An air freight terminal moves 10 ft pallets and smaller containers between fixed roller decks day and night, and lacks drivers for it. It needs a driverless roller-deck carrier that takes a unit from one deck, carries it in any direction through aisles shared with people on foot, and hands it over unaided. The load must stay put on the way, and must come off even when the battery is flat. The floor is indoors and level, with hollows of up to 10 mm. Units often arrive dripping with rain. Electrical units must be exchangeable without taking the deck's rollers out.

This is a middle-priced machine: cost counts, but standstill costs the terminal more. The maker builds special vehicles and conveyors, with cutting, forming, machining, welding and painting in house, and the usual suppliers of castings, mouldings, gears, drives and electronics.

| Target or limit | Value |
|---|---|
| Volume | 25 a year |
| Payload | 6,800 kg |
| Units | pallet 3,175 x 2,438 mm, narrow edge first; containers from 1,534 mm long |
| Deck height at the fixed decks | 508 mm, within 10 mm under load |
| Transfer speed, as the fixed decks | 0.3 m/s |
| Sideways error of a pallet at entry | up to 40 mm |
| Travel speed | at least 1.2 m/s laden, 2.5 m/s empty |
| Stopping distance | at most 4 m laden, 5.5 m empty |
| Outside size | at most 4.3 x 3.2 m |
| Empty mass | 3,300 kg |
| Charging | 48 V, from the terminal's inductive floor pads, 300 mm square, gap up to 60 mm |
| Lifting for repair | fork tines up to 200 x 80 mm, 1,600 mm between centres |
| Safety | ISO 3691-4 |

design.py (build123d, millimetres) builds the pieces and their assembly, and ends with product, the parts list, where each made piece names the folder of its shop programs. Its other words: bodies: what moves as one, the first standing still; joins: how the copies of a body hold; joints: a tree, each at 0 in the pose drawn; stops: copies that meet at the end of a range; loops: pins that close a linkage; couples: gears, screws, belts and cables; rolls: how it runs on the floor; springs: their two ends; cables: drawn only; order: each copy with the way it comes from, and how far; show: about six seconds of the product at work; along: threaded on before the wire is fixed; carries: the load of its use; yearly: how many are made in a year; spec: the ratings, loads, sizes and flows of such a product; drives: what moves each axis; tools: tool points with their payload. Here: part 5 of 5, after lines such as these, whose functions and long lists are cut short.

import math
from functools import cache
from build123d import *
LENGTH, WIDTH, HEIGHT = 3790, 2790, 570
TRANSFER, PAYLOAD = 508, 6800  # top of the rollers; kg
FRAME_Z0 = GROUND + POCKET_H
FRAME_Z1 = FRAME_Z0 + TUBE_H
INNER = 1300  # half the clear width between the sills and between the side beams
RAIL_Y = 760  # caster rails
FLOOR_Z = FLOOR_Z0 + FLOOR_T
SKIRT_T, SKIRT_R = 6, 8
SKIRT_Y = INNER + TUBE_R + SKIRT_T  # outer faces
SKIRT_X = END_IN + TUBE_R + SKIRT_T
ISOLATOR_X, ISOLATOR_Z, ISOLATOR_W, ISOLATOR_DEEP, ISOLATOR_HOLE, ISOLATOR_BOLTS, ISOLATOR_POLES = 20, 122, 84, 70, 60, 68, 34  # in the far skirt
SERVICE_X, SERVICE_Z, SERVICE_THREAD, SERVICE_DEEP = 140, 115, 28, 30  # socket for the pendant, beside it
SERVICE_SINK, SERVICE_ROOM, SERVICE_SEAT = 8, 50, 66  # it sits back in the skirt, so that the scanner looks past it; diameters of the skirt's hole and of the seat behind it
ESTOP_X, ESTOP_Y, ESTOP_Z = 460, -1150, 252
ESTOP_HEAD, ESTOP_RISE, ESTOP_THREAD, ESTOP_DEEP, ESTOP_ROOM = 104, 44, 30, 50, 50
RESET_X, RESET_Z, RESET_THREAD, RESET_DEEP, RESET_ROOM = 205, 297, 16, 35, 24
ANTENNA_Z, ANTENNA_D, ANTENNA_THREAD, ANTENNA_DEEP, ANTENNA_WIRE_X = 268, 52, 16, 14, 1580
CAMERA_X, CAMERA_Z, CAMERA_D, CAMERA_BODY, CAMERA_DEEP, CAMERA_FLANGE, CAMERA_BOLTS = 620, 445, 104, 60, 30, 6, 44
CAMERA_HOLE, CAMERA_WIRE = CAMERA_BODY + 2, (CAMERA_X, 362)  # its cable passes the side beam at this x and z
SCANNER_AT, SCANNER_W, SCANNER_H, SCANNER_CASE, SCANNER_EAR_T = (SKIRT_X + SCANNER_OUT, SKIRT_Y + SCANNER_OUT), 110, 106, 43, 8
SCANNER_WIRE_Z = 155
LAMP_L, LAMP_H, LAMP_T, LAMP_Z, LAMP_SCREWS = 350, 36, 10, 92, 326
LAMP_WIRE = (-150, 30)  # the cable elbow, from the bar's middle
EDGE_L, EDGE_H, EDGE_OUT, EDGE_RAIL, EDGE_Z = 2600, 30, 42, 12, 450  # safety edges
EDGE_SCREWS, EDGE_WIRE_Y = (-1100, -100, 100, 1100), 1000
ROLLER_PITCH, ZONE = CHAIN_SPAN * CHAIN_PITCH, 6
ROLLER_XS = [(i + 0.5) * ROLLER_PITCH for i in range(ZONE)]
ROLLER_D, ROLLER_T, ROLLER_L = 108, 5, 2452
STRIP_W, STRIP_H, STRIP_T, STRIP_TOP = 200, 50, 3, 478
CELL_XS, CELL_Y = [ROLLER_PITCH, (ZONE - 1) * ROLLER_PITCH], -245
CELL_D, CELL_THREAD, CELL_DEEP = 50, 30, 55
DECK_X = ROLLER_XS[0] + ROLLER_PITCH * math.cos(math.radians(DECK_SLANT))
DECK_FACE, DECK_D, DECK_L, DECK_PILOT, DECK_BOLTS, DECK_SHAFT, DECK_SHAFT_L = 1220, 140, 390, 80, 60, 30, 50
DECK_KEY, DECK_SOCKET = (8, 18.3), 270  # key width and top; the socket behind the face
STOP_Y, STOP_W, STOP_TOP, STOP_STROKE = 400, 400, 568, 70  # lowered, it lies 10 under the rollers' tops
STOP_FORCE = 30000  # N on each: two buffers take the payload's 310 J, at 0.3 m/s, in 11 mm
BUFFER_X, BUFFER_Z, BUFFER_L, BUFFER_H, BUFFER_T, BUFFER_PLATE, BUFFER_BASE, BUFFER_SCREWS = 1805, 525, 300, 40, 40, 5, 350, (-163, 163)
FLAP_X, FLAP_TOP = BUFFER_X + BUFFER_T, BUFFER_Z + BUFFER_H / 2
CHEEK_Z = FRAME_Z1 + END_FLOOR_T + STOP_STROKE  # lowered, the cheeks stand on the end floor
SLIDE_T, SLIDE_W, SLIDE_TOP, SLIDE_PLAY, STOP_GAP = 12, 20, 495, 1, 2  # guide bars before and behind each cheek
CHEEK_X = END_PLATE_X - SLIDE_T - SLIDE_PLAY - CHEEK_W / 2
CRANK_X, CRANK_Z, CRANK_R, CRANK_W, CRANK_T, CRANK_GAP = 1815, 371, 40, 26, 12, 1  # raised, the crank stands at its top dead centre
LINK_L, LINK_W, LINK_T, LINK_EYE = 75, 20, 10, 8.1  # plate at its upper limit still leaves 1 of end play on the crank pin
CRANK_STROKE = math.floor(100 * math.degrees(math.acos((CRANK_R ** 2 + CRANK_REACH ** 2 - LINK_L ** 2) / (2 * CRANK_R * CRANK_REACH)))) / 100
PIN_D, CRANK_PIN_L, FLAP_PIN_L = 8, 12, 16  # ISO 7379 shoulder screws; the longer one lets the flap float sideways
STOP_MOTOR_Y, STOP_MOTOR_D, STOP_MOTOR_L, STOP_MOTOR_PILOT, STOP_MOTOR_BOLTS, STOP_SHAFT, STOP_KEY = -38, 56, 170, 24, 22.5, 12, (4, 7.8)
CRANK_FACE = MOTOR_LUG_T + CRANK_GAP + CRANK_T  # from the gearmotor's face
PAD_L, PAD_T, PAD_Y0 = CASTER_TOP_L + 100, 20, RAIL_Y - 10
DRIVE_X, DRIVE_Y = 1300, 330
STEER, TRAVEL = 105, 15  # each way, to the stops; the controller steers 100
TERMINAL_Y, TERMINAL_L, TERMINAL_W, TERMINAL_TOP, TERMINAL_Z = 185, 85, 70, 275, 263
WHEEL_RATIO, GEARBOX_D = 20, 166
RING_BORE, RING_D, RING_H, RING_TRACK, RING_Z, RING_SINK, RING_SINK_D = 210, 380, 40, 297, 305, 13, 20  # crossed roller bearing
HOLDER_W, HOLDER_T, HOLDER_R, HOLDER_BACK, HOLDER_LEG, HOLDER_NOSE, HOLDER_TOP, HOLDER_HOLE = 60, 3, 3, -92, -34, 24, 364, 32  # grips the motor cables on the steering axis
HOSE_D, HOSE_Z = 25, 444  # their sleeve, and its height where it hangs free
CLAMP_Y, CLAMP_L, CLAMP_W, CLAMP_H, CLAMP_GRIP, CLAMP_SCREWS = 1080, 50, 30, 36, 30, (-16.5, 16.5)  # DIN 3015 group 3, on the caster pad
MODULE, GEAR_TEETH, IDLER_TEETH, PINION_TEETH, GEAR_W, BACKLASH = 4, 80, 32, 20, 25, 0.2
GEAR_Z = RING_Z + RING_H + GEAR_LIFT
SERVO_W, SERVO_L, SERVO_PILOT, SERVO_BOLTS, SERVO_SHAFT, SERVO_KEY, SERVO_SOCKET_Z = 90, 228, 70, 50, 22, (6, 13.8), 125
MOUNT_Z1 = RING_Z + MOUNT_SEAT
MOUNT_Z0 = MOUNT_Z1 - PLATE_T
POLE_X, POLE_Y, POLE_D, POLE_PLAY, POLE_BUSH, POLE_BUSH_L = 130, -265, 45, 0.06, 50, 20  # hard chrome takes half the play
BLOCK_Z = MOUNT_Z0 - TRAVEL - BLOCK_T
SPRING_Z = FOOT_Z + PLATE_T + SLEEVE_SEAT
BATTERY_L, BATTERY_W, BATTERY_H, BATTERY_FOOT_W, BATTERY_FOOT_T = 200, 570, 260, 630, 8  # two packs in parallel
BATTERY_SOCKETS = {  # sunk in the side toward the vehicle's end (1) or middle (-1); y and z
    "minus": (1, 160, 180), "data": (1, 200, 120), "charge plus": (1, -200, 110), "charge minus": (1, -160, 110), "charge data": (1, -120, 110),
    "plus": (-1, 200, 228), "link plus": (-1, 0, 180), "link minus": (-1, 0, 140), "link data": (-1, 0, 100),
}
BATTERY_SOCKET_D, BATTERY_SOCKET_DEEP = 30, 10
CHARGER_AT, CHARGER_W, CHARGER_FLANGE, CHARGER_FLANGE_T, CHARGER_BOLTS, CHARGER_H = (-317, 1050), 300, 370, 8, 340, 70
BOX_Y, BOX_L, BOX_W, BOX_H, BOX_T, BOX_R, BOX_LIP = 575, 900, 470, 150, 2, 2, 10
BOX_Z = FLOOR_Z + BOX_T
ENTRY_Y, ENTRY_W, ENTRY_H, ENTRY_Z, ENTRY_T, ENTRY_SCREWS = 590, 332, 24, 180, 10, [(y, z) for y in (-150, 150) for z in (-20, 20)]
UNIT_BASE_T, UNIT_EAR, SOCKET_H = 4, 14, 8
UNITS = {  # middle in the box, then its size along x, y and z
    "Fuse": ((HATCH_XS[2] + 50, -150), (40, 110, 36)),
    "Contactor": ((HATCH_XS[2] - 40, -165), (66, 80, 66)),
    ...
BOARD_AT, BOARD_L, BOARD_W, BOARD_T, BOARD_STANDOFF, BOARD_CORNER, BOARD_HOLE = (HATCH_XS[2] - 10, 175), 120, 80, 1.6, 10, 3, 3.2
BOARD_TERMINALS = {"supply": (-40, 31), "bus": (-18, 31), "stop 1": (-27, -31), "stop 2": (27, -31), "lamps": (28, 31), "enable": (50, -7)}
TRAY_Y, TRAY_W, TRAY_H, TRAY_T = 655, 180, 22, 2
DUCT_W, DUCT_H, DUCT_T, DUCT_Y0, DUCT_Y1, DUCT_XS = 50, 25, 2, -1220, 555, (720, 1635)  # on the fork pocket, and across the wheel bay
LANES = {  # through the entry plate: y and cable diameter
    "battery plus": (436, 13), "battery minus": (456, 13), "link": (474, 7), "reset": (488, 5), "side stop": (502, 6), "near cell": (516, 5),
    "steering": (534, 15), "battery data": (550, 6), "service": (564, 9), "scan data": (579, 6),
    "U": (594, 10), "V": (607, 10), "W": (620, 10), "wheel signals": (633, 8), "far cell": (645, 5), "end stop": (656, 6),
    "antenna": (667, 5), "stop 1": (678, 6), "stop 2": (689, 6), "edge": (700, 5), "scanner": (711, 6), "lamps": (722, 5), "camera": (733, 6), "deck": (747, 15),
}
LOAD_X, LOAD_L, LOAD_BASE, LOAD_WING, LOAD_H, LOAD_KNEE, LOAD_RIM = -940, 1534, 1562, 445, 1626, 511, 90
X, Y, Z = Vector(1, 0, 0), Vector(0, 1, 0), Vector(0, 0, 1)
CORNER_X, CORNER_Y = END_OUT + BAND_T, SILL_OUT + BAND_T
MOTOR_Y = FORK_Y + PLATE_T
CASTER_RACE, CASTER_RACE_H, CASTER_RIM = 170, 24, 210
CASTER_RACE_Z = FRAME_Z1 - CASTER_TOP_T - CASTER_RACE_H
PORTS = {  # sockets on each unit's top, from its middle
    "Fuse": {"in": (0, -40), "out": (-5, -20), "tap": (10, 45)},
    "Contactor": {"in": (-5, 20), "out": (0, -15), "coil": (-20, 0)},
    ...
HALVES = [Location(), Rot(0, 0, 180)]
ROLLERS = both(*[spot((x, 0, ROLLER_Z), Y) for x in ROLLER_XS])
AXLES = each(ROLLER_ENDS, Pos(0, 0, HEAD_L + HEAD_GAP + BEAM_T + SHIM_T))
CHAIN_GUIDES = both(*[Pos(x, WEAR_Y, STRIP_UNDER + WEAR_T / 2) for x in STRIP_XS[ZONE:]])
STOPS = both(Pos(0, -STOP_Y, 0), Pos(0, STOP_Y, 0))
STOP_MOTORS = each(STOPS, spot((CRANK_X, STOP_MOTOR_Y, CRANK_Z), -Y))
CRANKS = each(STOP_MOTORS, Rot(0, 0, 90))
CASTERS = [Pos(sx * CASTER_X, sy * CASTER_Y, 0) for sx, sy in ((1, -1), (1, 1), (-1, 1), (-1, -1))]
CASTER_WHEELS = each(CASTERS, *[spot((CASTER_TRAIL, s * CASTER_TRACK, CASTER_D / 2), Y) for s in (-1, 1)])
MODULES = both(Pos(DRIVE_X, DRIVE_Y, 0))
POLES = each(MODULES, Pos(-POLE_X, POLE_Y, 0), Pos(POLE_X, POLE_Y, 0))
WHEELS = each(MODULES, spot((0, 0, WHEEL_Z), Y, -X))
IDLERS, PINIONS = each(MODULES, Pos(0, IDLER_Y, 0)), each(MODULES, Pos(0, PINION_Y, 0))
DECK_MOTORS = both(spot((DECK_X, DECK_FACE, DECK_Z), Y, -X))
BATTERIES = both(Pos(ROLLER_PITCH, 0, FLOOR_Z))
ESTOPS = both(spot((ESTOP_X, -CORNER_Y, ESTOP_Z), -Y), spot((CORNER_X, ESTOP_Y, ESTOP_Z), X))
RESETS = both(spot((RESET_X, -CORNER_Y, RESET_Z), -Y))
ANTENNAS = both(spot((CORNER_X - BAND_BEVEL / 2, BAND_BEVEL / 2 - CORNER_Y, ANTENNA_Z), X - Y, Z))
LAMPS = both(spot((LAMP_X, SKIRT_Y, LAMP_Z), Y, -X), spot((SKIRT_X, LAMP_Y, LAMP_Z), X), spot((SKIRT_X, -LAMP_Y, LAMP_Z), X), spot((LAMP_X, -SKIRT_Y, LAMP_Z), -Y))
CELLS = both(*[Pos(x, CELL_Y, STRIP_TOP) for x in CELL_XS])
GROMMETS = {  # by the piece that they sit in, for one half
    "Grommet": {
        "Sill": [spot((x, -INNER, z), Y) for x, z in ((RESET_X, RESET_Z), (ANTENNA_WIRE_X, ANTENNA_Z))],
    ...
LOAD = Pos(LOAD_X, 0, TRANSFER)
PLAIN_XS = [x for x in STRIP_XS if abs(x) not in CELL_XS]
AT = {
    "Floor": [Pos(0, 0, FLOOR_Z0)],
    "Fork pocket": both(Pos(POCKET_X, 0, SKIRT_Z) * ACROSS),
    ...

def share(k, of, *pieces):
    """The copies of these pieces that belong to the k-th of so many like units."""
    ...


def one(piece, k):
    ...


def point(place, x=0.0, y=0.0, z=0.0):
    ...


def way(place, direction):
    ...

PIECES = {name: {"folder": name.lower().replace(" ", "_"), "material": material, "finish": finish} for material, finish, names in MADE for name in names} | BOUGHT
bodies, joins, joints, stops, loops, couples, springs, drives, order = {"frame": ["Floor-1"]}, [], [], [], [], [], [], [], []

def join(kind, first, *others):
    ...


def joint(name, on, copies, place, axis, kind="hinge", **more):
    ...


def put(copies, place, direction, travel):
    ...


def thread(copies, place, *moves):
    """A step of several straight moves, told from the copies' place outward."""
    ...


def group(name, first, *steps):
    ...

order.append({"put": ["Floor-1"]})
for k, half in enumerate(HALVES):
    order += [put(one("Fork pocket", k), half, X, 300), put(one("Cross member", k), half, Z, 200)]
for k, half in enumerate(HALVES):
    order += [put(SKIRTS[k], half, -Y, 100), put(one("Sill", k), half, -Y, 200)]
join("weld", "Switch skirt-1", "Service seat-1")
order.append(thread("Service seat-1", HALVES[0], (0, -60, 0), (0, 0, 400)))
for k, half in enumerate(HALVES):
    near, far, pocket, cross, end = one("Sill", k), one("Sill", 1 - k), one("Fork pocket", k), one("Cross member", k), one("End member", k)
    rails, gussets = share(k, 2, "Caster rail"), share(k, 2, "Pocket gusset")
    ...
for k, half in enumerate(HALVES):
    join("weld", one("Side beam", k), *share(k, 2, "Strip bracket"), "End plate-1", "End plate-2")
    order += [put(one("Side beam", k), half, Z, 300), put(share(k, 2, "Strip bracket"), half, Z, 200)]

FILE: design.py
for k, half in enumerate(HALVES):
    pads, lugs, tabs = share(k, 2, "Caster pad"), share(k, 2, "Stop lug"), share(k, 2, "Strip tab")
    ducts, guides, flares, motor_lugs = share(k, 2, "Cable duct"), share(k, 2, "Stop guide"), share(k, 2, "Guide flare"), share(k, 2, "Motor lug")
    for i, lug in enumerate(lugs):
        join("weld", lug, *guides[2 * i:2 * i + 2])
    for flare, beam in zip(flares, (k, 1 - k)):
        join("weld", flare, one("Side beam", beam), one("End plate", k))
    for pad, rail, beam in zip(pads, share(k, 2, "Caster rail"), (1 - k, k)):
        join("weld", pad, rail, one("Side beam", beam))
    join("weld", one("End plate", k), one("End floor", k), *lugs, *guides[1::2], *tabs)
    join("weld", one("End floor", k), *lugs, *guides, *motor_lugs)
    join("weld", one("End member", k), one("End floor", k), *lugs)
    join("weld", "Floor-1", one("Motor pad", k))
    join("weld", ducts[0], one("Fork pocket", k))
    join("weld", ducts[1], one("Caster rail", 2 * k), one("Drive beam", k))
    order += [thread(pads[0], half, (0, 150, 0), (0, 0, 300)), thread(pads[1], half, (0, -150, 0), (0, 0, 300)), put(one("End floor", k), half, Z, 300),
              put(one("End plate", k), half, X, 100), put(lugs, half, Z, 300), put(guides + motor_lugs, half, Z, 300), put(tabs, half, Z, 200), put(flares, half, Z, 150),
              thread(one("Motor pad", k), half, (0, 0, 10), (0, -60, 0), (0, 0, 550)), thread(ducts[0], half, (0, 0, 10), (0, 60, 0), (0, 0, 400)), thread(ducts[1], half, (0, 0, 10), (0, 60, 0), (0, 0, 300))]
for name, walls in GROMMETS.items():
    for i, wall in enumerate(one(piece, k) for k in range(2) for piece, places in walls.items() for _ in places):
        join("press", wall, one(name, i))
        order.append(put(one(name, i), AT[name][i], Z, 150))
for i, guide in enumerate(CHAIN_GUIDES):
    order += [put(one("Chain guide", i), guide, Z, 120), put(share(i, len(CHAIN_GUIDES), "Chain guide screw"), guide, Z, 120)]

# Drive modules and casters go in from below, with the frame lifted by its fork pockets. A clamp holds the springs while the pole blocks go in.
# A wheel comes off by its eight screws alone: off its pilot, down out of the turntable's window, and away over the gearbox.
for k, module in enumerate(MODULES):
    def mine(*pieces):
        return share(k, 2, *pieces)

    def it(piece):
        return one(piece, k)

    n, wheel = k + 1, WHEELS[k]
    mount, steer, roll = f"suspension {n}", f"steering {n}", f"wheel {n}"
    joint(mount, "frame", mine("Mount plate", "Mount wall", "Mount foot", "Upper pole bush", "Lower pole bush", "Pole wiper", "Spring sleeve", "Slewing outer ring", "Outer ring screw", "Idler pin",
                               "Idler cap", "Idler screw", "Steering servo", "Servo screw", "Cover post", "Gear cover", "Cover grommet", "Gear cover screw"), module * Pos(POLE_X, POLE_Y, MOUNT_Z0), Z, "slide", range=[-TRAVEL, TRAVEL])
    joint(steer, mount, mine("Slewing inner ring", "Turntable", "Fork plate", "Steering gear", "Inner ring screw", "Wheel gearbox", "Traction motor", "Traction brake", "Traction encoder",
                             "Traction motor screw", "Steering dowel", "Tyre guard", "Guard screw", "Cable holder", "Holder screw", "Holder grommet"), module * Pos(0, 0, RING_Z + RING_H / 2), Z, range=[-STEER, STEER])
    joint(f"idler {n}", mount, mine("Idler gear", "Idler bush"), IDLERS[k] * Pos(0, 0, GEAR_Z + GEAR_W / 2), Z)
    joint(f"pinion {n}", mount, mine("Steering servo shaft", "Steering pinion", "Pinion cap", "Pinion screw"), PINIONS[k] * Pos(0, 0, MOUNT_Z1), Z)
    joint(roll, steer, mine("Wheel gearbox output", "Wheel hub", "Drive tyre", "Wheel screw"), Pos(wheel.position), Y)
    joint(f"rotor {n}", steer, mine("Traction rotor", "Wheel gearbox input"), Pos(point(wheel, z=MOTOR_Y)), Y)
    stops += [{"joint": mount, "at": -TRAVEL, "between": [it("Mount plate"), mine("Pole block")[0]]}, {"joint": mount, "at": TRAVEL, "between": [mine("Spring sleeve")[0], mine("Pole block")[0]]}]
    stops += [{"joint": steer, "at": s * STEER, "between": [it("Steering dowel"), it("Mount plate")]} for s in (-1, 1)]
    couples += [{"follows": f"idler {n}", "drive": steer, "ratio": -GEAR_TEETH / IDLER_TEETH, "between": [it("Idler gear"), it("Steering gear")]},
                {"follows": f"pinion {n}", "drive": f"idler {n}", "ratio": -IDLER_TEETH / PINION_TEETH, "between": [it("Steering pinion"), it("Idler gear")]},
                {"follows": f"rotor {n}", "drive": roll, "ratio": WHEEL_RATIO, "between": [it("Wheel gearbox input"), it("Wheel gearbox output")], "unit": True}]
    springs += [{"copy": copy, "from": ["frame", point(pole, z=BLOCK_Z)], "to": [mount, point(pole, z=SPRING_Z)]} for copy, pole in zip(mine("Suspension spring"), POLES[2 * k:])]
    drives += [{"joint": steer, "by": mine("Steering servo", "Steering servo shaft"), "rated": 400, "peak": 640, "speed": 60, "brake": True},  # the gearbox's peak, times 4
               {"joint": roll, "by": mine("Traction motor", "Traction rotor"), "rated": 300, "peak": 750, "speed": 1146, "brake": True}]
    join("weld", it("Mount wall"), it("Mount plate"), it("Mount foot"))
    join("weld", it("Turntable"), it("Fork plate"))
    join("press", it("Mount plate"), *mine("Upper pole bush"), *mine("Pole wiper")[::2])
    join("press", it("Mount foot"), *mine("Lower pole bush"), *mine("Pole wiper")[1::2])
    join("press", it("Idler gear"), it("Idler bush"))
    join("press", it("Wheel hub"), it("Drive tyre"))
    join("press", it("Turntable"), it("Steering dowel"))
    join("snap", it("Cable holder"), it("Holder grommet"))
    join("snap", it("Gear cover"), it("Cover grommet"))
    order += [
        group(roll, it("Wheel hub"), put(it("Drive tyre"), module, Y, 150)),
        group(f"holder {n}", it("Cable holder"), put(it("Holder grommet"), module, Z, 30)),
        group(f"fork {n}", it("Turntable"), put(it("Fork plate"), module, -Z, 100), put(it("Steering dowel"), module, Y, 60), put(mine("Wheel gearbox", "Wheel gearbox output", "Wheel gearbox input"), module, -Y, 250),
              put(mine("Traction motor", "Traction rotor", "Traction brake", "Traction encoder"), module, Y, 150), put(mine("Traction motor screw"), module, Y, 300),
              put(it("Tyre guard"), module, Z, 40), put(mine("Guard screw"), module, Z, 40), put(f"@holder {n}", module, Z, 40), put(mine("Holder screw"), module, Z, 80)),
        group(f"gear cover {n}", it("Gear cover"), put(it("Cover grommet"), module, Z, 30)),
        *[group(f"spring {i + 1}", one("Spring sleeve", i), put(one("Suspension spring", i), module, Z, 160)) for i in (2 * k, 2 * k + 1)],
        group(f"bushed idler {n}", it("Idler gear"), put(it("Idler bush"), module, Z, 50)),
        group(f"module {n}", it("Mount plate"), put(it("Mount wall"), module, -Z, 100), put(it("Mount foot"), module, -Z, 100), put(mine("Upper pole bush"), module, Z, 50), put(mine("Lower pole bush"), module, -Z, 60),
              put(mine("Pole wiper")[::2], module, Z, 30), put(mine("Pole wiper")[1::2], module, -Z, 30), *[put(f"@spring {2 * k + i + 1}", module, -Y, 200) for i in (0, 1)],
              put(mine("Pole block"), module, -Y, 250), put(mine("Guide pole"), module, Z, 320), *[put(screw, module, s * X, 80) for screw, s in zip(mine("Pole set screw"), (-1, 1))],
              put(mine("Slewing outer ring", "Slewing inner ring"), module, Z, 80), put(mine("Outer ring screw"), module, Z, 80), put(f"@fork {n}", module, -Z, 350),
              thread(f"@{roll}", module, (0, -12, 0), (0, 0, -26), (0, -80, 0), (0, 0, -300)), thread(mine("Wheel screw"), module, (0, -50, 0), (0, 0, -300)),
              put(it("Steering gear"), module, Z, 80), put(mine("Inner ring screw"), module, Z, 100), put(mine("Steering servo", "Steering servo shaft"), module, -Z, 400), put(mine("Servo screw"), module, Z, 100),
              put(it("Idler pin"), module, Z, 100), put(f"@bushed idler {n}", module, Z, 60), put(it("Idler cap"), module, Z, 40), put(it("Idler screw"), module, Z, 120),
              put(it("Steering pinion"), module, Z, 60), put(it("Pinion cap"), module, Z, 40), put(it("Pinion screw"), module, Z, 50),
              put(mine("Cover post"), module, Z, 100), put(f"@gear cover {n}", module, Z, 60), put(mine("Gear cover screw"), module, Z, 40)),
        put(f"@module {n}", module, -Z, 450), put(mine("Block screw"), module, -Y, 100), put(it("Hose clamp"), module, Z, 250), put(mine("Hose clamp screw"), module, Z, 250),
    ]

# Casters
for j, caster in enumerate(CASTERS):
    swivel = f"caster {j + 1}"
    joint(swivel, "frame", [one("Caster fork", j)], caster * Pos(0, 0, CASTER_RACE_Z + CASTER_RACE_H / 2), Z)
    for i in (2 * j, 2 * j + 1):
        joint(f"caster wheel {i + 1}", swivel, [one("Caster wheel", i), one("Caster tread", i)], CASTER_WHEELS[i], Z)
    order += [put(share(j, 4, "Caster top", "Caster fork", "Caster wheel", "Caster tread"), caster, -Z, 350), put(share(j, 4, "Caster screw"), caster, -Z, 350)]

# Isolator, charger, control boxes, deck gearmotors, edges, scanners and lights.
# A scanner is levelled by its hollow screws until its plane lies 105 over the floor at 7 m, ahead and aside; then the clamp screws and the nuts lock them.
order += [thread(["Isolator body-1", "Isolator handle-1"], HALVES[0], (0, -180, 0), (0, 0, 550)), put(share(0, 1, "Isolator screw"), HALVES[0], Y, 100),
          put("Service socket-1", HALVES[0], Y, 120), thread("Service socket nut-1", HALVES[0], (0, -180, 0), (0, 0, 550))]
order += [put("Charging receiver-1", HALVES[0], -Z, 300), put(share(0, 1, "Receiver screw"), HALVES[0], -Z, 300)]
for k, half in enumerate(HALVES):
    def mine(*pieces):
        return share(k, 2, *pieces)

    shaft, ends = f"deck {k + 1}", mine("Box end", "Box front")
    join("weld", one("Control box", k), *ends)
    join("weld", one("Box rim", k), one("Control box", k), *ends)
    join("press", one("Box front", k), *mine("Clinch nut"))
    join("press", one("Box rim", k), *mine("Lid post"))
    join("glue", one("Box rim", k), *mine("Lid gasket"))
    joint(shaft, "frame", mine("Deck gearmotor shaft", "Motor sprocket", "Sprocket set screw"), Pos(DECK_MOTORS[k].position), Y)
    drives.append({"joint": shaft, "by": mine("Deck gearmotor", "Deck gearmotor shaft"), "rated": 170, "peak": 255, "speed": 320, "brake": True})  # limited to a quarter of the chain's breaking load
    order += [
        group(f"box front {k + 1}", mine("Box front"), put(mine("Clinch nut"), half, -X, 20)), group(f"box rim {k + 1}", mine("Box rim"), put(mine("Lid post"), half, -Z, 20)),
        group(f"box {k + 1}", mine("Control box"), put(ends[0], half, -X, 20), put(f"@box front {k + 1}", half, X, 20), put(f"@box rim {k + 1}", half, Z, 20), put(mine("Lid gasket"), half, Z, 20),
              put(mine("Cable entry"), half, X, 40), put(mine("Entry screw"), half, X, 40)),
        put(f"@box {k + 1}", half, Z, 550), put(mine("Standoff"), half, Z, 200),
        group(f"deck drive {k + 1}", mine("Motor bracket"), put(mine("Deck gearmotor", "Deck gearmotor shaft"), half, -Y, 260), put(mine("Deck gearmotor screw"), half, Y, 60),
              put(mine("Motor sprocket"), half, Y, 60), put(mine("Sprocket set screw"), half, Z, 120)),
        thread(f"@deck drive {k + 1}", half, (0, 0, 115), (ROLLER_PITCH - DECK_X, 0, 0), (0, -120, 0), (0, 0, 450)), put(mine("Bracket washer"), half, Z, 40), put(mine("Bracket screw"), half, Z, 60),
        put(mine("Cable tray"), half, Z, 300), put(mine("Tray screw"), half, Z, 40), put(mine("Safety edge"), half, X, 60), put(mine("Edge screw"), half, -X, 120),
        group(f"scanner {k + 1}", mine("Scanner bracket"), put(mine("Levelling screw", "Levelling nut"), half, -Z, 40), put(mine("Laser scanner"), half, -Z, 60), put(mine("Scanner screw"), half, -Z, 120)),
        put(f"@scanner {k + 1}", half, X + Y, 300), put(mine("Levelling clamp screw"), half, -Z, 120),
    ]
for i, lamp in enumerate(LAMPS):
    order += [put(one("Light bar", i), lamp, Z, 250), put(share(i, len(LAMPS), "Light bar screw"), lamp, Z, 40)]

# Plate stops: a blow goes through buffer, flap and cheeks into the guides, square to the link, which bears only the stop's weight.
# The motor halts by its encoder at both ends, and never stalls; one that has run into them is backed off until the buffers are slack.
for j, stop in enumerate(STOPS):
    def mine(*pieces):
        return share(j, 4, *pieces)

    n = j + 1
    flap, crank, link = f"flap {n}", f"stop {n}", f"link {n}"
    joint(flap, "frame", mine("Stop flap", "Stop cheek", "Stop ear", "Stop buffer", "Buffer screw", "Flap pin"), stop * Pos(CHEEK_X, 0, (CHEEK_Z + SLIDE_TOP) / 2), -Z, "slide", range=[0, STOP_STROKE])
    joint(crank, "frame", mine("Stop gearmotor shaft", "Stop crank", "Crank set screw", "Crank pin"), CRANKS[j], -Z, range=[0, CRANK_STROKE])
    joint(link, crank, mine("Stop link"), CRANKS[j] * Pos(CRANK_R, 0, CRANK_FACE + CRANK_PIN_L / 2), Z)
    loops.append({"between": [link, flap], "at": point(CRANKS[j], CRANK_R + LINK_L, 0, CRANK_FACE + CRANK_PIN_L / 2), "axis": way(stop, Y)})
    stops.append({"joint": flap, "at": STOP_STROKE, "between": [mine("Stop cheek")[0], one("End floor", j // 2)]})
    drives.append({"joint": crank, "by": mine("Stop gearmotor", "Stop gearmotor shaft"), "rated": 10, "peak": 15, "speed": 120, "brake": True})
    join("weld", one("Stop flap", j), *mine("Stop cheek", "Stop ear"))
    order += [
        thread(mine("Stop gearmotor", "Stop gearmotor shaft"), stop, (0, 30, 0), (0, 0, 250)), thread(mine("Stop gearmotor screw"), stop, (0, -30, 0), (0, 0, 250)),
        thread(mine("Stop crank"), stop, (0, -30, 0), (0, 0, 250)), put(mine("Crank set screw"), stop, -X, 60),
        group(flap, mine("Stop flap"), *[put(cheek, stop, s * Y, 50) for cheek, s in zip(mine("Stop cheek"), (-1, 1))], put(mine("Stop ear"), stop, -X, 50),
              put(mine("Stop buffer"), stop, -X, 60), put(mine("Buffer screw"), stop, -X, 60)), put(f"@{flap}", stop, Z, 200),
        put(mine("Stop link"), stop, -X, 120), *[thread(pin, stop, (0, -40, 0), (-110, 0, 0), (0, 0, 250)) for pin in mine("Crank pin", "Flap pin")],
    ]


def roller_copies(i):
    """The i-th roller's tube, sprocket head and idle head."""
    zone, place = divmod(i, ZONE)
    if place == ZONE - 1:
        return [one(piece, zone) for piece in ("End roller tube", "End sprocket head", "End idle head")]
    return [one(piece, i - zone) for piece in ("Roller tube", "Sprocket head", "Idle head")]


# Rollers: each is lowered between the side beams and hung on its two stub axles. It is chained to the one before it, and the first of a zone to the gearmotor.
for i, roller in enumerate(ROLLERS):
    def mine(*pieces):
        return share(i, len(ROLLERS), *pieces)

    name, (tube, *heads), outer, inner = f"roller {i + 1}", roller_copies(i), mine("Roller bearing outer ring"), mine("Roller bearing inner ring")
    driver = (f"roller {i}", roller_copies(i - 1)[1]) if i % ZONE else (f"deck {i // ZONE + 1}", one("Motor sprocket", i // ZONE))
    joint(name, "frame", [tube, *heads, *outer], Pos(roller.position), Y)
    couples.append({"follows": name, "drive": driver[0], "between": [heads[0], driver[1]], "belt": one("Chain", i)})
    join("weld", tube, *heads)
    for head, ring in zip(heads, outer):
        join("press", head, ring)
    order += [group(name, tube, *[put(head, roller, s * Z, 60) for head, s in zip(heads, (1, -1))], *[put(rings, roller, s * Z, 40) for *rings, s in zip(outer, inner, (1, -1))]),
              put(f"@{name}", roller, -Y, 250)]
    for end in (2 * i, 2 * i + 1):
        order += [put(share(end, len(AXLES), piece), AXLES[end], Z, 130) for piece in ("Axle shim", "Roller axle", "Axle screw")]
    order.append({"put": mine("Chain"), "in_place": "opened"})

# Battery packs, units, boards and lids go in between the rollers, the way they come out for service.
for k, half in enumerate(HALVES):
    def mine(*pieces):
        return share(k, 2, *pieces)

    units = [one(name, k) for name in UNITS if name != "Computer"] + [("Navigation computer-1", "Network unit-1")[k]]
    order += [put(copies, half, Z, 550) for copies in (mine("Battery"), mine("Battery screw"), units, mine("Unit screw"), mine("Output board"), mine("Board screw"), mine("Box lid"), mine("Lid screw"))]

# Bands and side covers
for k, half in enumerate(HALVES):
    def mine(*pieces):
        return share(k, 2, *pieces)

    def estop(i):
        return [put(share(i, 4, "Emergency stop body", "Emergency stop head"), ESTOPS[i], Z, 80), put(one("Emergency stop nut", i), ESTOPS[i], -Z, 70)]

    order += [
        group(f"button band {k + 1}", mine("Button band"), *estop(2 * k), put(mine("Reset button"), RESETS[k], Z, 60), put(mine("Reset button nut"), RESETS[k], -Z, 60)),
        group(f"antenna corner {k + 1}", mine("Antenna corner"), *estop(2 * k + 1), put(mine("Antenna"), ANTENNAS[k], Z, 40), put(mine("Antenna nut"), ANTENNAS[k], -Z, 40)),
        put(f"@button band {k + 1}", half, -Y, 100), put(mine("Side band"), half, -Y, 60), put(mine("End band"), half, X, 220), put(f"@antenna corner {k + 1}", half, X, 520), put(mine("Scanner corner"), half, X + Y, 500),
    ]
for k, half in enumerate(HALVES):
    order += [put(share(k, 2, "Side band screw"), half, -Y, 40), put(share(k, 2, "End band screw"), half, X, 40)]
    join("weld", one("Camera cover", k), one("Middle cover", k))
    join("weld", one("Middle guide bar", k), one("Camera cover", k), one("Middle cover", k))
    order += [group(f"middle cover {k + 1}", one("Camera cover", k), put(one("Middle cover", k), half, -X, 50), put(one("Middle guide bar", k), half, -Z, 250)), put(f"@middle cover {k + 1}", half, Z, 300)]
    for cover, bar in zip(share(k, 2, "Right cover", "Left cover"), share(k, 2, "End guide bar")):
        join("weld", cover, bar)
        order += [group(cover.lower(), cover, put(bar, half, -Z, 250)), put(f"@{cover.lower()}", half, Z, 300)]
    order += [put(share(k, 2, "Cover screw"), half, Z, 40), put(share(k, 2, "Camera", "Camera dome"), half, Y, 60), put(share(k, 2, "Camera screw"), half, Y, 40)]

# The strips go on last: they are the lids of everything under the deck.
for i, cell in enumerate(CELLS):
    order += [group(f"sensor strip {i + 1}", one("Sensor strip", i), put(one("Photocell", i), cell, Z, 80), put(one("Photocell nut", i), cell, -Z, 80)), put(f"@sensor strip {i + 1}", cell, Z, 200)]

order += [put(share(0, 1, "Deck strip", "Middle end strip", "Outer end strip"), HALVES[0], Z, 200), put(share(0, 1, "Strip screw", "End strip screw"), HALVES[0], Z, 40)]

LOAD_ROOM = BUFFER_X - LOAD_L / 2  # each way, to the buffers
CONVEY = 1990  # degrees of the rollers, from one zone to the other
joint("load", "frame", share(0, 1, "Container", "Container strap", "Container handle"), LOAD, X, "slide", range=[-LOAD_ROOM - LOAD_X, LOAD_ROOM - LOAD_X], loose=True)
order.append(put(bodies["load"], LOAD, Z, 200))

# ================================================================ cables
# Supply rails; each half of the vehicle has its own, from its battery pack through its own pole of the isolator, which is locked off from outside.
#   48 V traction: two packs in parallel (220 Ah and 500 A peak in all, linked by 50 mm2) > isolator > 250 A fuse > contactor > inverter, on 50 mm2.
#       The motor gets 130 A rated and 350 A for seconds; the inverter draws 180 A at most, so peak torque lasts to 1.5 m/s, and both halves with their steering stay under 480 A.
#       The steering drive (20 A) and the deck drive (30 A) take it from the inverter's bus terminals, each through a 40 A branch fuse, on 2 x 6 mm2.
#   24 V control: 16 A fuse, behind the isolator and ahead of the contactor > converter, 15 A > safety controller, computer or network unit, output board (5 A fuse),
#       and the "logic" inlet of all three drives, so that encoders, CAN and brake outputs live with the contactor open, and at start-up.
#   24 V rescue: the pendant's own battery > service socket > "service" (2.5 mm2) > rescue relays > the converter's output terminals ("rail"), and each drive's "release" inlet.
#   Charging: receiver, 90 A > battery management, on 25 mm2; the battery management starts and throttles it over CAN, and leaves room for the braking current, 115 A a pack.
#   Charge, limits and warnings go from the battery management to computer and network unit ("battery data"), and from there to the drives.
# Motors, brakes and encoders
#   Traction motor: inverter, by U, V and W (25 mm2). Its brake (24 V, 2 A) and encoder: inverter's brake output and input, by "wheel signals".
#   Steering servo, its brake and encoder: steering drive, by the hybrid cable "steering" (4 x 4 mm2, 2 x 1 mm2, two pairs).
#   Both safety encoders are fed through to the safety controller ("speed", "angle").
#   Deck gear motor, its brake and encoder: deck drive, by the hybrid cable "deck" (the same).
#   Stop gear motors (1.3 A, limited to 1.9 A): the output board's two H-bridges; brakes: its switches; encoders: its inputs; by "stop 1" and "stop 2".
# Speeds and fields. The safety controller limits the speed, and picks the scanners' fields by speed and direction, sideways too; no field is ever switched off.
#   The ramps ask no more than the wheels grip in a hollow at friction 0.3, 4.4 kN; a stop includes 0.3 s of response and 0.2 m of nose.
#       state     speed     ramp       stop     protective field
#       empty     3 m/s     1.2 m/s2   4.9 m    7 m
#       laden     1.5 m/s   0.4 m/s2   3.5 m    4.5 m
#       docking   0.3 m/s   0.4 m/s2   0.4 m    0.6 m, and 0.3 m beside the body; ahead it is cut back in steps to the station's face
#       last 0.4 m of docking: 0.05 m/s. The field still covers the floor under the overhang and along both sides; the safety edge (0.1 s) stops the vehicle in 8 mm of its 22.
#   A warning field, 2 m longer, slows it in good time, so that a protective stop is rare.
# Stops
#   Emergency stops ("side stop", "end stop"), safety edge ("edge") and scanner ("scanner", with its field selection): two channels each, to the safety controller.
#   Each trip is a stop of category 1: the motors brake down the ramp into the battery while the steering holds, and the safety controller watches the speed. At rest it takes
#       the drives' enable away, and the brakes close; they stop the vehicle only if the ramp is missed or the supply fails. Only a button or a fault then drops the contactor.
#   Its relay contact ("enable") cuts the stop motors and their brakes at once. "link" passes stop, speed and angle on to the other half as safe network messages.
#   Vehicle, rollers and stops move only while the chosen fields are clear.
# Rescue. A pendant with an enabling switch, in the service socket, jogs wheels, rollers and stops. With the battery flat or a fuse blown, its own 24 V feeds the control rail
#   through the first rescue relay, so that it lowers the stops; the other three lift the brakes of wheel, steering and deck while their buttons are held, whether the drives
#   live or not. The load is then pulled off, or the vehicle towed. Nothing under the deck has to be reached.
# Other signals
#   The scanners' ranges, by which the vehicle finds its way and docks ("scan data"), camera and antenna: computer or network unit.
#   Reset button ("reset"), photocells ("near cell", "far cell") and pendant ("pendant"): inputs of the safety controller. Light bars ("lamps", looped from bar to bar): output board.
# Buttons, antennas, cameras and scanners have leads of their own; their plugs pass the grommets and are mated inside the frame, under a deck strip.
# The cables are tied down in trays and ducts and along the frame; ties and plugs aren't drawn
BEND = 3.2  # radius in diameters
ORANGE, BLACK, GREY, YELLOW, GREEN = "orange rubber", "black rubber", "grey rubber", "yellow rubber", "green rubber"
OVER, LAMP_RUN_Z = 365, LAMP_Z + LAMP_WIRE[1]  # heights of the runs between frame and rollers, and behind the skirt
TRAY_RUN, LAMP_RUN = FRAME_Z1 + TRAY_T + 4, SKIRT_T + 11  # over the tray's screws; close to the skirt, clear of the casters
FLOOR_RUN = FLOOR_Z + 8
cables = []


def rounded(d, corners, body="frame"):
    """The points and headings of a cable through corners that are rounded to its bend radius."""
    points = [Vector(p) for p in corners]
    ways = [(b - a).normalized() for a, b in zip(points, points[1:])]
    marks = [(points[0], ways[0])]
    for p, a, b in zip(points[1:], ways, ways[1:]):
        reach = BEND * d * math.tan(math.radians(a.get_angle(b)) / 2)
        marks += [(p - a * reach, a), (p + b * reach, b)] if reach > 0.1 else [(p, a)]
    marks.append((points[-1], ways[-1]))
    return [[body, [round(v, 2) for v in p], [round(v, 4) + 0.0 for v in w]] for p, w in marks]


def cable(d, finish, corners, end_on="frame"):
    through = rounded(d, corners)
    through[-1][0] = end_on
    cables.append({"d": d, "finish": finish, "through": through})


def socket(unit, port):
    if unit == "Board":
        return Vector(BOARD_AT) + Vector(BOARD_TERMINALS[port]) + (0, BOX_Y, BOX_Z + BOARD_STANDOFF + BOARD_T + (12 if port in ("supply", "enable") else 10))
    middle, size = UNITS[unit]
    return Vector(middle) + Vector(PORTS[unit][port]) + (0, BOX_Y, BOX_Z + size[2] + SOCKET_H)


def rise(unit, port, level):
    at = socket(unit, port)
    return [at, (at.X, at.Y, level)]


def leave(lane, unit, port, level):
    """From a socket, across the box at that level, to the entry plate."""
    y = LANES[lane][0]
    return rise(unit, port, level) + ([(BOX_L / 2 - 70, y, level)] if level != ENTRY_Z else []) + [(BOX_L / 2 - 25, y, ENTRY_Z)]


def climb(lane, x, z):
    return [(x, LANES[lane][0], ENTRY_Z), (x, LANES[lane][0], z)]


def tray(lane, x, z=OVER):
    """Along the tray, and up out of it at x."""
    y, d = LANES[lane]
    low = TRAY_RUN + d / 2
    return climb(lane, 630, low) + [(x - 110, y, low), (x - 50, y, z), (x, y, z)]


def duct(lane, dx, y):
    """Along the tray, into the duct across the wheel bay, and along that to y."""
    lane_y, d = LANES[lane]
    x, low = DUCT_XS[1] + dx, TRAY_RUN + d / 2
    return climb(lane, 630, low) + [(x, lane_y, low), (x, y, low)]


def out_of_duct(lane, dx, y):
    x = DUCT_XS[1] + dx
    return duct(lane, dx, y + 110) + [(x, y + 50, OVER), (x, y, OVER)]


def to_button(lane, dx, y, x, z, deep):
    """Along the duct on the fork pocket, and from y back to a button in the band."""
    lane_y, d = LANES[lane]
    run, low, high = DUCT_XS[0] + dx, FRAME_Z0 + DUCT_T + d / 2 + 0.5, FRAME_Z0 + 2 * DUCT_H
    return climb(lane, 500, high) + [(run, lane_y, high), (run, 420, high), (run, 340, low), (run, y + 160, low), (run, y + 50, z), (run, y, z), (x, y, z), (x, deep - CORNER_Y, z)]


def to_clamp(lane, i):
    """Out of the tray, and round on the caster pad into the hose."""
    x, y = DRIVE_X - 155 - 13 * i, CLAMP_Y + 100 + 13 * i
    return tray(lane, x, CLAMP_Z) + [(x, y, CLAMP_Z), (DRIVE_X, y, CLAMP_Z), HOSE[0]]


def to_wheel(i):
    """Out of the hose, over the tyre guard and through the fork's notch."""
    x = DRIVE_X + 11 * i - 17
    return [HOSE[-1], (DRIVE_X, DRIVE_Y, 332), (x, DRIVE_Y + 76, 324), (x, DRIVE_Y + 76, TERMINAL_Z), (x, DRIVE_Y + TERMINAL_Y, TERMINAL_Z)]


def pack_socket(k, name):
    side, y, z = BATTERY_SOCKETS[name]
    return Vector(point(BATTERIES[k], side * (BATTERY_L / 2 - BATTERY_SOCKET_DEEP), y, z - FLOOR_Z))


def to_pack(k, name, x):
    """From x into a battery pack's socket."""
    at = pack_socket(k, name)
    return [(x, at.Y, at.Z), at]


def from_skirt(k, lane, x, z, out, start):
    """From the far skirt, at that height and so far out round the first box, into the k-th box."""
    y, s = LANES[lane][0], 1 - 2 * k
    behind, before = BOX_Y + BOX_W / 2 + out, BOX_L / 2 + 90 + out
    inside = [point(HALVES[k], *p) for p in leave(lane, *start)[::-1]]
    return [(x, 1100, z), (x, behind, z), (before * s, behind, z), (before * s, y * s, z), (before * s, y * s, ENTRY_Z), *inside]


def to_stop(lane, j):
    x, y, z = point(STOP_MOTORS[j], z=-STOP_MOTOR_L)
    near = tray(lane, 1650) + [(1650, y + 25, OVER)] if j else out_of_duct(lane, 13, y + 25)
    return near + [(x - 50, y + 25, z), (x, y + 25, z), (x, y, z)]


def lamp_way(i, dz):
    """From behind the skirt into a light bar's elbow."""
    return [point(LAMPS[i], LAMP_WIRE[0], LAMP_WIRE[1] + dz, z) for z in (-LAMP_RUN, 0)]


CELL_Z, SCANNER_PLUG = STRIP_TOP - CELL_DEEP, Vector(SCANNER_AT[0] - 46, SCANNER_AT[1] - 46, SCANNER_WIRE_Z)
DECK_PLUG, SERVO_PLUG = Vector(point(DECK_MOTORS[0], 0, DECK_D / 2 + 15, -DECK_SOCKET)), Vector(point(PINIONS[0], -SERVO_W / 2 - 15, -15, SERVO_SOCKET_Z))
ANTENNA_PLUG = Vector(point(ANTENNAS[0], z=-ANTENNA_DEEP))
ROUTES = {  # finish; unit, socket and level in the box; the way from the entry plate on
    "battery minus": (BLACK, ("Traction inverter", "minus", ENTRY_Z), [(645, LANES["battery minus"][0], ENTRY_Z), *to_pack(0, "minus", 645)]),
    "battery data": (GREEN, ("Computer", "battery", 168), climb("battery data", 520, pack_socket(0, "data").Z) + to_pack(0, "data", 520)),
    "reset": (GREY, ("Safety controller", "reset", 196), to_button("reset", -8, -1200, RESET_X, RESET_Z, RESET_DEEP)),
    "side stop": (YELLOW, ("Safety controller", "side stop", 196), to_button("side stop", 8, -1240, ESTOP_X, ESTOP_Z, ESTOP_DEEP)),
    "near cell": (GREY, ("Safety controller", "near cell", 196), climb("near cell", 580, OVER) + [(580, CELL_Y, OVER), (CELL_XS[0], CELL_Y, OVER), (CELL_XS[0], CELL_Y, CELL_Z)]),
    "steering": (ORANGE, ("Steering drive", "motor", 208), climb("steering", 600, 345) + [(890, LANES["steering"][0], 345), (1000, SERVO_PLUG.Y, 345), (1000, SERVO_PLUG.Y, SERVO_PLUG.Z), SERVO_PLUG]),
    "far cell": (GREY, ("Safety controller", "far cell", 182), out_of_duct("far cell", -16, CELL_Y + 40) + [(CELL_XS[1], CELL_Y, OVER), (CELL_XS[1], CELL_Y, CELL_Z)]),
    "end stop": (YELLOW, ("Safety controller", "end stop", 186), out_of_duct("end stop", -7, ESTOP_Y) + [(1585, ESTOP_Y, OVER), (1585, ESTOP_Y, ESTOP_Z), (CORNER_X - ESTOP_DEEP, ESTOP_Y, ESTOP_Z)]),
    "antenna": (BLACK, ("Computer", "antenna", 166), duct("antenna", 3, -1250) + [(ANTENNA_WIRE_X, -1250, FRAME_Z1), (ANTENNA_WIRE_X, -1250, ANTENNA_Z),
                                                                              (ANTENNA_WIRE_X, ANTENNA_PLUG.Y + 17, ANTENNA_Z), ANTENNA_PLUG + (-17, 17, 0), ANTENNA_PLUG]),
    "stop 1": (GREY, ("Board", "stop 1", 138), to_stop("stop 1", 0)),
    "stop 2": (GREY, ("Board", "stop 2", 135), to_stop("stop 2", 1)),
    "edge": (YELLOW, ("Safety controller", "edge", ENTRY_Z), tray("edge", 1620) + [(1620, EDGE_WIRE_Y, OVER), (1830, EDGE_WIRE_Y, OVER), (1830, EDGE_WIRE_Y, EDGE_Z), (LENGTH / 2, EDGE_WIRE_Y, EDGE_Z)]),
    "scanner": (YELLOW, ("Safety controller", "scanner", 188), tray("scanner", 1560) + [(1560, 1190, OVER), (1560, 1190, SCANNER_WIRE_Z + 4), SCANNER_PLUG + (0, 0, 4)]),
    "scan data": (GREEN, ("Computer", "scanner", 170), tray("scan data", 1550, OVER + 15) + [(1550, 1180, OVER + 15), (1550, 1180, SCANNER_WIRE_Z - 4), SCANNER_PLUG - (0, 0, 4)]),
    "lamps": (GREY, ("Board", "lamps", 158), tray("lamps", 1000) + [(1000, 1285, OVER), (1000, 1285, LAMP_RUN_Z - 3), (1080, SKIRT_Y - LAMP_RUN, LAMP_RUN_Z - 3), *lamp_way(0, -3)]),
    "camera": (GREEN, ("Computer", "camera", 196), climb("camera", *CAMERA_WIRE) + [(CAMERA_WIRE[0], INNER + 35, CAMERA_WIRE[1]), (CAMERA_X, INNER + 35, CAMERA_Z), (CAMERA_X, WIDTH / 2 - CAMERA_DEEP, CAMERA_Z)]),
    "deck": (ORANGE, ("Deck drive", "motor", 205), [(520, LANES["deck"][0], ENTRY_Z), (520, DECK_PLUG.Y, ENTRY_Z), (520, DECK_PLUG.Y, 330), (DECK_X, DECK_PLUG.Y, 330), DECK_PLUG]),
}
# The traction motor's four cores are rated for 180 degrees of twist a metre. They lie loose in a braided hose, which hangs free in a bow of 0.8 m between the clamp
# on the frame and the holder on the steering axis: 130 degrees a metre at the stops, and the bow gives with the suspension. They are drawn on its middle line
CORES = {"U": (ORANGE, "U"), "V": (ORANGE, "V"), "W": (ORANGE, "W"), "wheel signals": (GREEN, "signals")}  # finish and socket on the inverter
CLAMP_Z = FRAME_Z1 + PAD_T + CLAMP_H / 2
HOSE = [(DRIVE_X, y, z) for y, z in ((CLAMP_Y + 50, CLAMP_Z), (CLAMP_Y - 50, CLAMP_Z), (RAIL_Y, HOSE_Z), (DRIVE_Y, HOSE_Z), (DRIVE_Y, HOLDER_TOP - HOLDER_T))]
JUMPERS = [  # inside the box: diameter, finish, level, and the two sockets
    (13, ORANGE, 194, ("Fuse", "out"), ("Contactor", "in")),
    (13, ORANGE, 192, ("Contactor", "out"), ("Traction inverter", "plus")),
    (8, ORANGE, 182, ("Traction inverter", "branches"), ("Branch fuse", "in")),
    (8, ORANGE, 170, ("Branch fuse", "steering"), ("Steering drive", "supply")),
    (8, ORANGE, 168, ("Branch fuse", "deck"), ("Deck drive", "supply")),
    (4, ORANGE, 157, ("Fuse", "tap"), ("Converter", "plus")),
    (4, BLACK, 188, ("Traction inverter", "return"), ("Converter", "minus")),
    (5, GREY, 155, ("Converter", "safety"), ("Safety controller", "supply")),
    (5, GREY, 180, ("Converter", "board"), ("Board", "supply")),
    (5, GREY, 176, ("Converter", "computer"), ("Computer", "supply")),
    (5, GREY, 182, ("Converter", "inverter"), ("Traction inverter", "logic")),
    (5, GREY, 164, ("Converter", "steering"), ("Steering drive", "logic")),
    (5, GREY, 162, ("Converter", "deck"), ("Deck drive", "logic")),
    (6, GREY, 150, ("Rescue relays", "rail"), ("Converter", "rail")),
    (5, GREY, 162, ("Rescue relays", "wheel"), ("Traction inverter", "release")),
    (5, GREY, 162, ("Rescue relays", "steering"), ("Steering drive", "release")),
    (5, GREY, 148, ("Rescue relays", "deck"), ("Deck drive", "release")),
    (5, YELLOW, 206, ("Rescue relays", "pendant"), ("Safety controller", "pendant")),
    (4, YELLOW, 165, ("Safety controller", "coil"), ("Contactor", "coil")),
    (5, YELLOW, 164, ("Safety controller", "enable"), ("Board", "enable")),
    (5, GREEN, 158, ("Computer", "bus"), ("Board", "bus")),
    (5, GREEN, 155, ("Computer", "safety"), ("Safety controller", "network")),
    (5, GREEN, 170, ("Safety controller", "bus"), ("Traction inverter", "bus")),  # CAN and enable, from drive to drive
    (5, GREEN, 155, ("Traction inverter", "next"), ("Steering drive", "bus")),
    (5, GREEN, 142, ("Steering drive", "next"), ("Deck drive", "bus")),
    (5, YELLOW, 208, ("Traction inverter", "encoder"), ("Safety controller", "speed")),
    (5, YELLOW, 152, ("Steering drive", "encoder"), ("Safety controller", "angle")),
]

for k, half in enumerate(HALVES):
    def here(corners):
        return [point(half, *p) for p in corners]

    for lane, (finish, start, onward) in ROUTES.items():
        cable(LANES[lane][1], finish, here(leave(lane, *start) + onward), f"suspension {k + 1}" if lane == "steering" else "frame")
    hose = rounded(HOSE_D, here(HOSE), f"suspension {k + 1}")  # the points between its ends only show how it lies
    hose[0][0] = hose[1][0] = hose[2][0] = "frame"
    hose[-1][0] = f"steering {k + 1}"
    cables.append({"d": HOSE_D, "finish": BLACK, "through": hose})
    for i, (lane, (finish, port)) in enumerate(CORES.items()):
        d = LANES[lane][1]
        fixed, steered = rounded(d, here(leave(lane, "Traction inverter", port, ENTRY_Z) + to_clamp(lane, i))), rounded(d, here(to_wheel(i)), f"steering {k + 1}")
        cables.append({"d": d, "finish": finish, "through": fixed[:-1] + hose + steered[2:]})
    side, back = 1 - 2 * k, SKIRT_Y - SKIRT_T - ISOLATOR_DEEP
    x, high, low = ISOLATOR_X + side * ISOLATOR_POLES / 2, ISOLATOR_Z + ISOLATOR_POLES / 2, ISOLATOR_Z - ISOLATOR_POLES / 2
    under, over = side * ROLLER_XS[0], pack_socket(k, "plus").Z
    cable(LANES["battery plus"][1], ORANGE, to_pack(k, "plus", under)[::-1] + [(under, 840, over), (x, 1000, over), (x, 1150, over), (x, 1150, high), (x, back, high)])
    cable(LANES["battery plus"][1], ORANGE, [(x, back, low), (x, 1190, low), *from_skirt(k, "battery plus", x, FLOOR_RUN, 15, ("Fuse", "in", ENTRY_Z))])
    x = SERVICE_X + 5 * side
    cable(LANES["service"][1], GREY, [(x, SKIRT_Y - SERVICE_SINK - SERVICE_DEEP, SERVICE_Z), (x, 1200, SERVICE_Z), *from_skirt(k, "service", x, FLOOR_RUN + 12, 35, ("Rescue relays", "service", 192))])
    for d, finish, level, a, b in JUMPERS:
        cable(d, finish, here(rise(*a, level) + rise(*b, level)[::-1]))
    for i, between in enumerate(([(1660, 1110, LAMP_RUN_Z)], [(SKIRT_X - 12, y, LAMP_RUN_Z) for y in (680, -980)], [(1560, LAMP_RUN - SKIRT_Y, LAMP_RUN_Z)])):
        cable(LANES["lamps"][1], GREY, here(lamp_way(i, 3)[::-1] + between + lamp_way(i + 1, -3)))
aisle = (BATTERY_FOOT_W / 2 + BOX_Y - BOX_W / 2) / 2
link = leave("link", "Computer", "link", 156) + climb("link", 500, FLOOR_RUN) + [(500, aisle, FLOOR_RUN), (0, aisle, FLOOR_RUN)]
cable(LANES["link"][1], GREEN, link + [point(HALVES[1], *p) for p in link[::-1]])
for i, (core, link_d, charge_d, finish) in enumerate((("plus", 13, 10, ORANGE), ("minus", 13, 10, BLACK), ("data", 6, 6, GREEN))):
    cable(link_d, finish, [pack_socket(k, f"link {core}") for k in range(2)])
    x, y, z = -630 - 14 * i, CHARGER_AT[1] + 30 * (i - 1), pack_socket(1, f"charge {core}").Z
    cable(charge_d, finish, [(CHARGER_AT[0] - CHARGER_W / 2, y, z), (x, y, z), *to_pack(1, f"charge {core}", x)])

product = {
    "name": "Roller-deck AGV for 10 ft air cargo units",
    "yearly": 25,
    "pieces": PIECES,
    "bodies": bodies,
    "joins": joins,
    "joints": joints,
    "stops": stops,
    "loops": loops,
    "couples": couples,
    "springs": springs,
    "drives": drives,
    "tools": [{"on": one("Deck strip", PLAIN_XS.index(0)), "at": [0, 0, TRANSFER], "payload_kg": PAYLOAD}],
    "rolls": {"along": [1, 0, 0], "wheels": [[f"wheel {k + 1}", one("Drive tyre", k)] for k in range(2)] + [[f"caster wheel {i + 1}", one("Caster tread", i)] for i in range(len(CASTER_WHEELS))]},
    "cables": cables,
    "order": order,
    "carries": [{"on": share(0, 1, "Roller tube", "End roller tube"), "newtons": round(9.81 * PAYLOAD, -2)}],
    "show": [
        {"move": {"roll": -1200}, "seconds": 1.5},
        {"move": {"steering 1": 90, "steering 2": 90, **{f"caster {j + 1}": 90 for j in range(4)}}, "seconds": 1},
        {"move": {"stop 1": CRANK_STROKE, "stop 2": CRANK_STROKE}, "seconds": 1},
        {"move": {"deck 1": CONVEY, "deck 2": CONVEY, "load": round(math.radians(CONVEY) * ROLLER_D / 2)}, "seconds": 2.5, "steady": True},
        {"move": {"stop 1": 0, "stop 2": 0, "steering 1": 0, "steering 2": 0, **{f"caster {j + 1}": 0 for j in range(4)}}, "seconds": 1},
    ],
    "spec": {
        "grams": 3300000,
        "size": [LENGTH + 2 * EDGE_OUT, None, None],
        "volts": 48,
        "loads": [{"on": "Stop flap-1", "newtons": STOP_FORCE, "way": [1, 0, 0], "at": point(STOPS[0], FLAP_X, 0, BUFFER_Z)},
                  {"on": "End roller tube-1", "newtons": round(9.81 * PAYLOAD / 2, -2), "way": [0, 0, -1]}],
    },
}
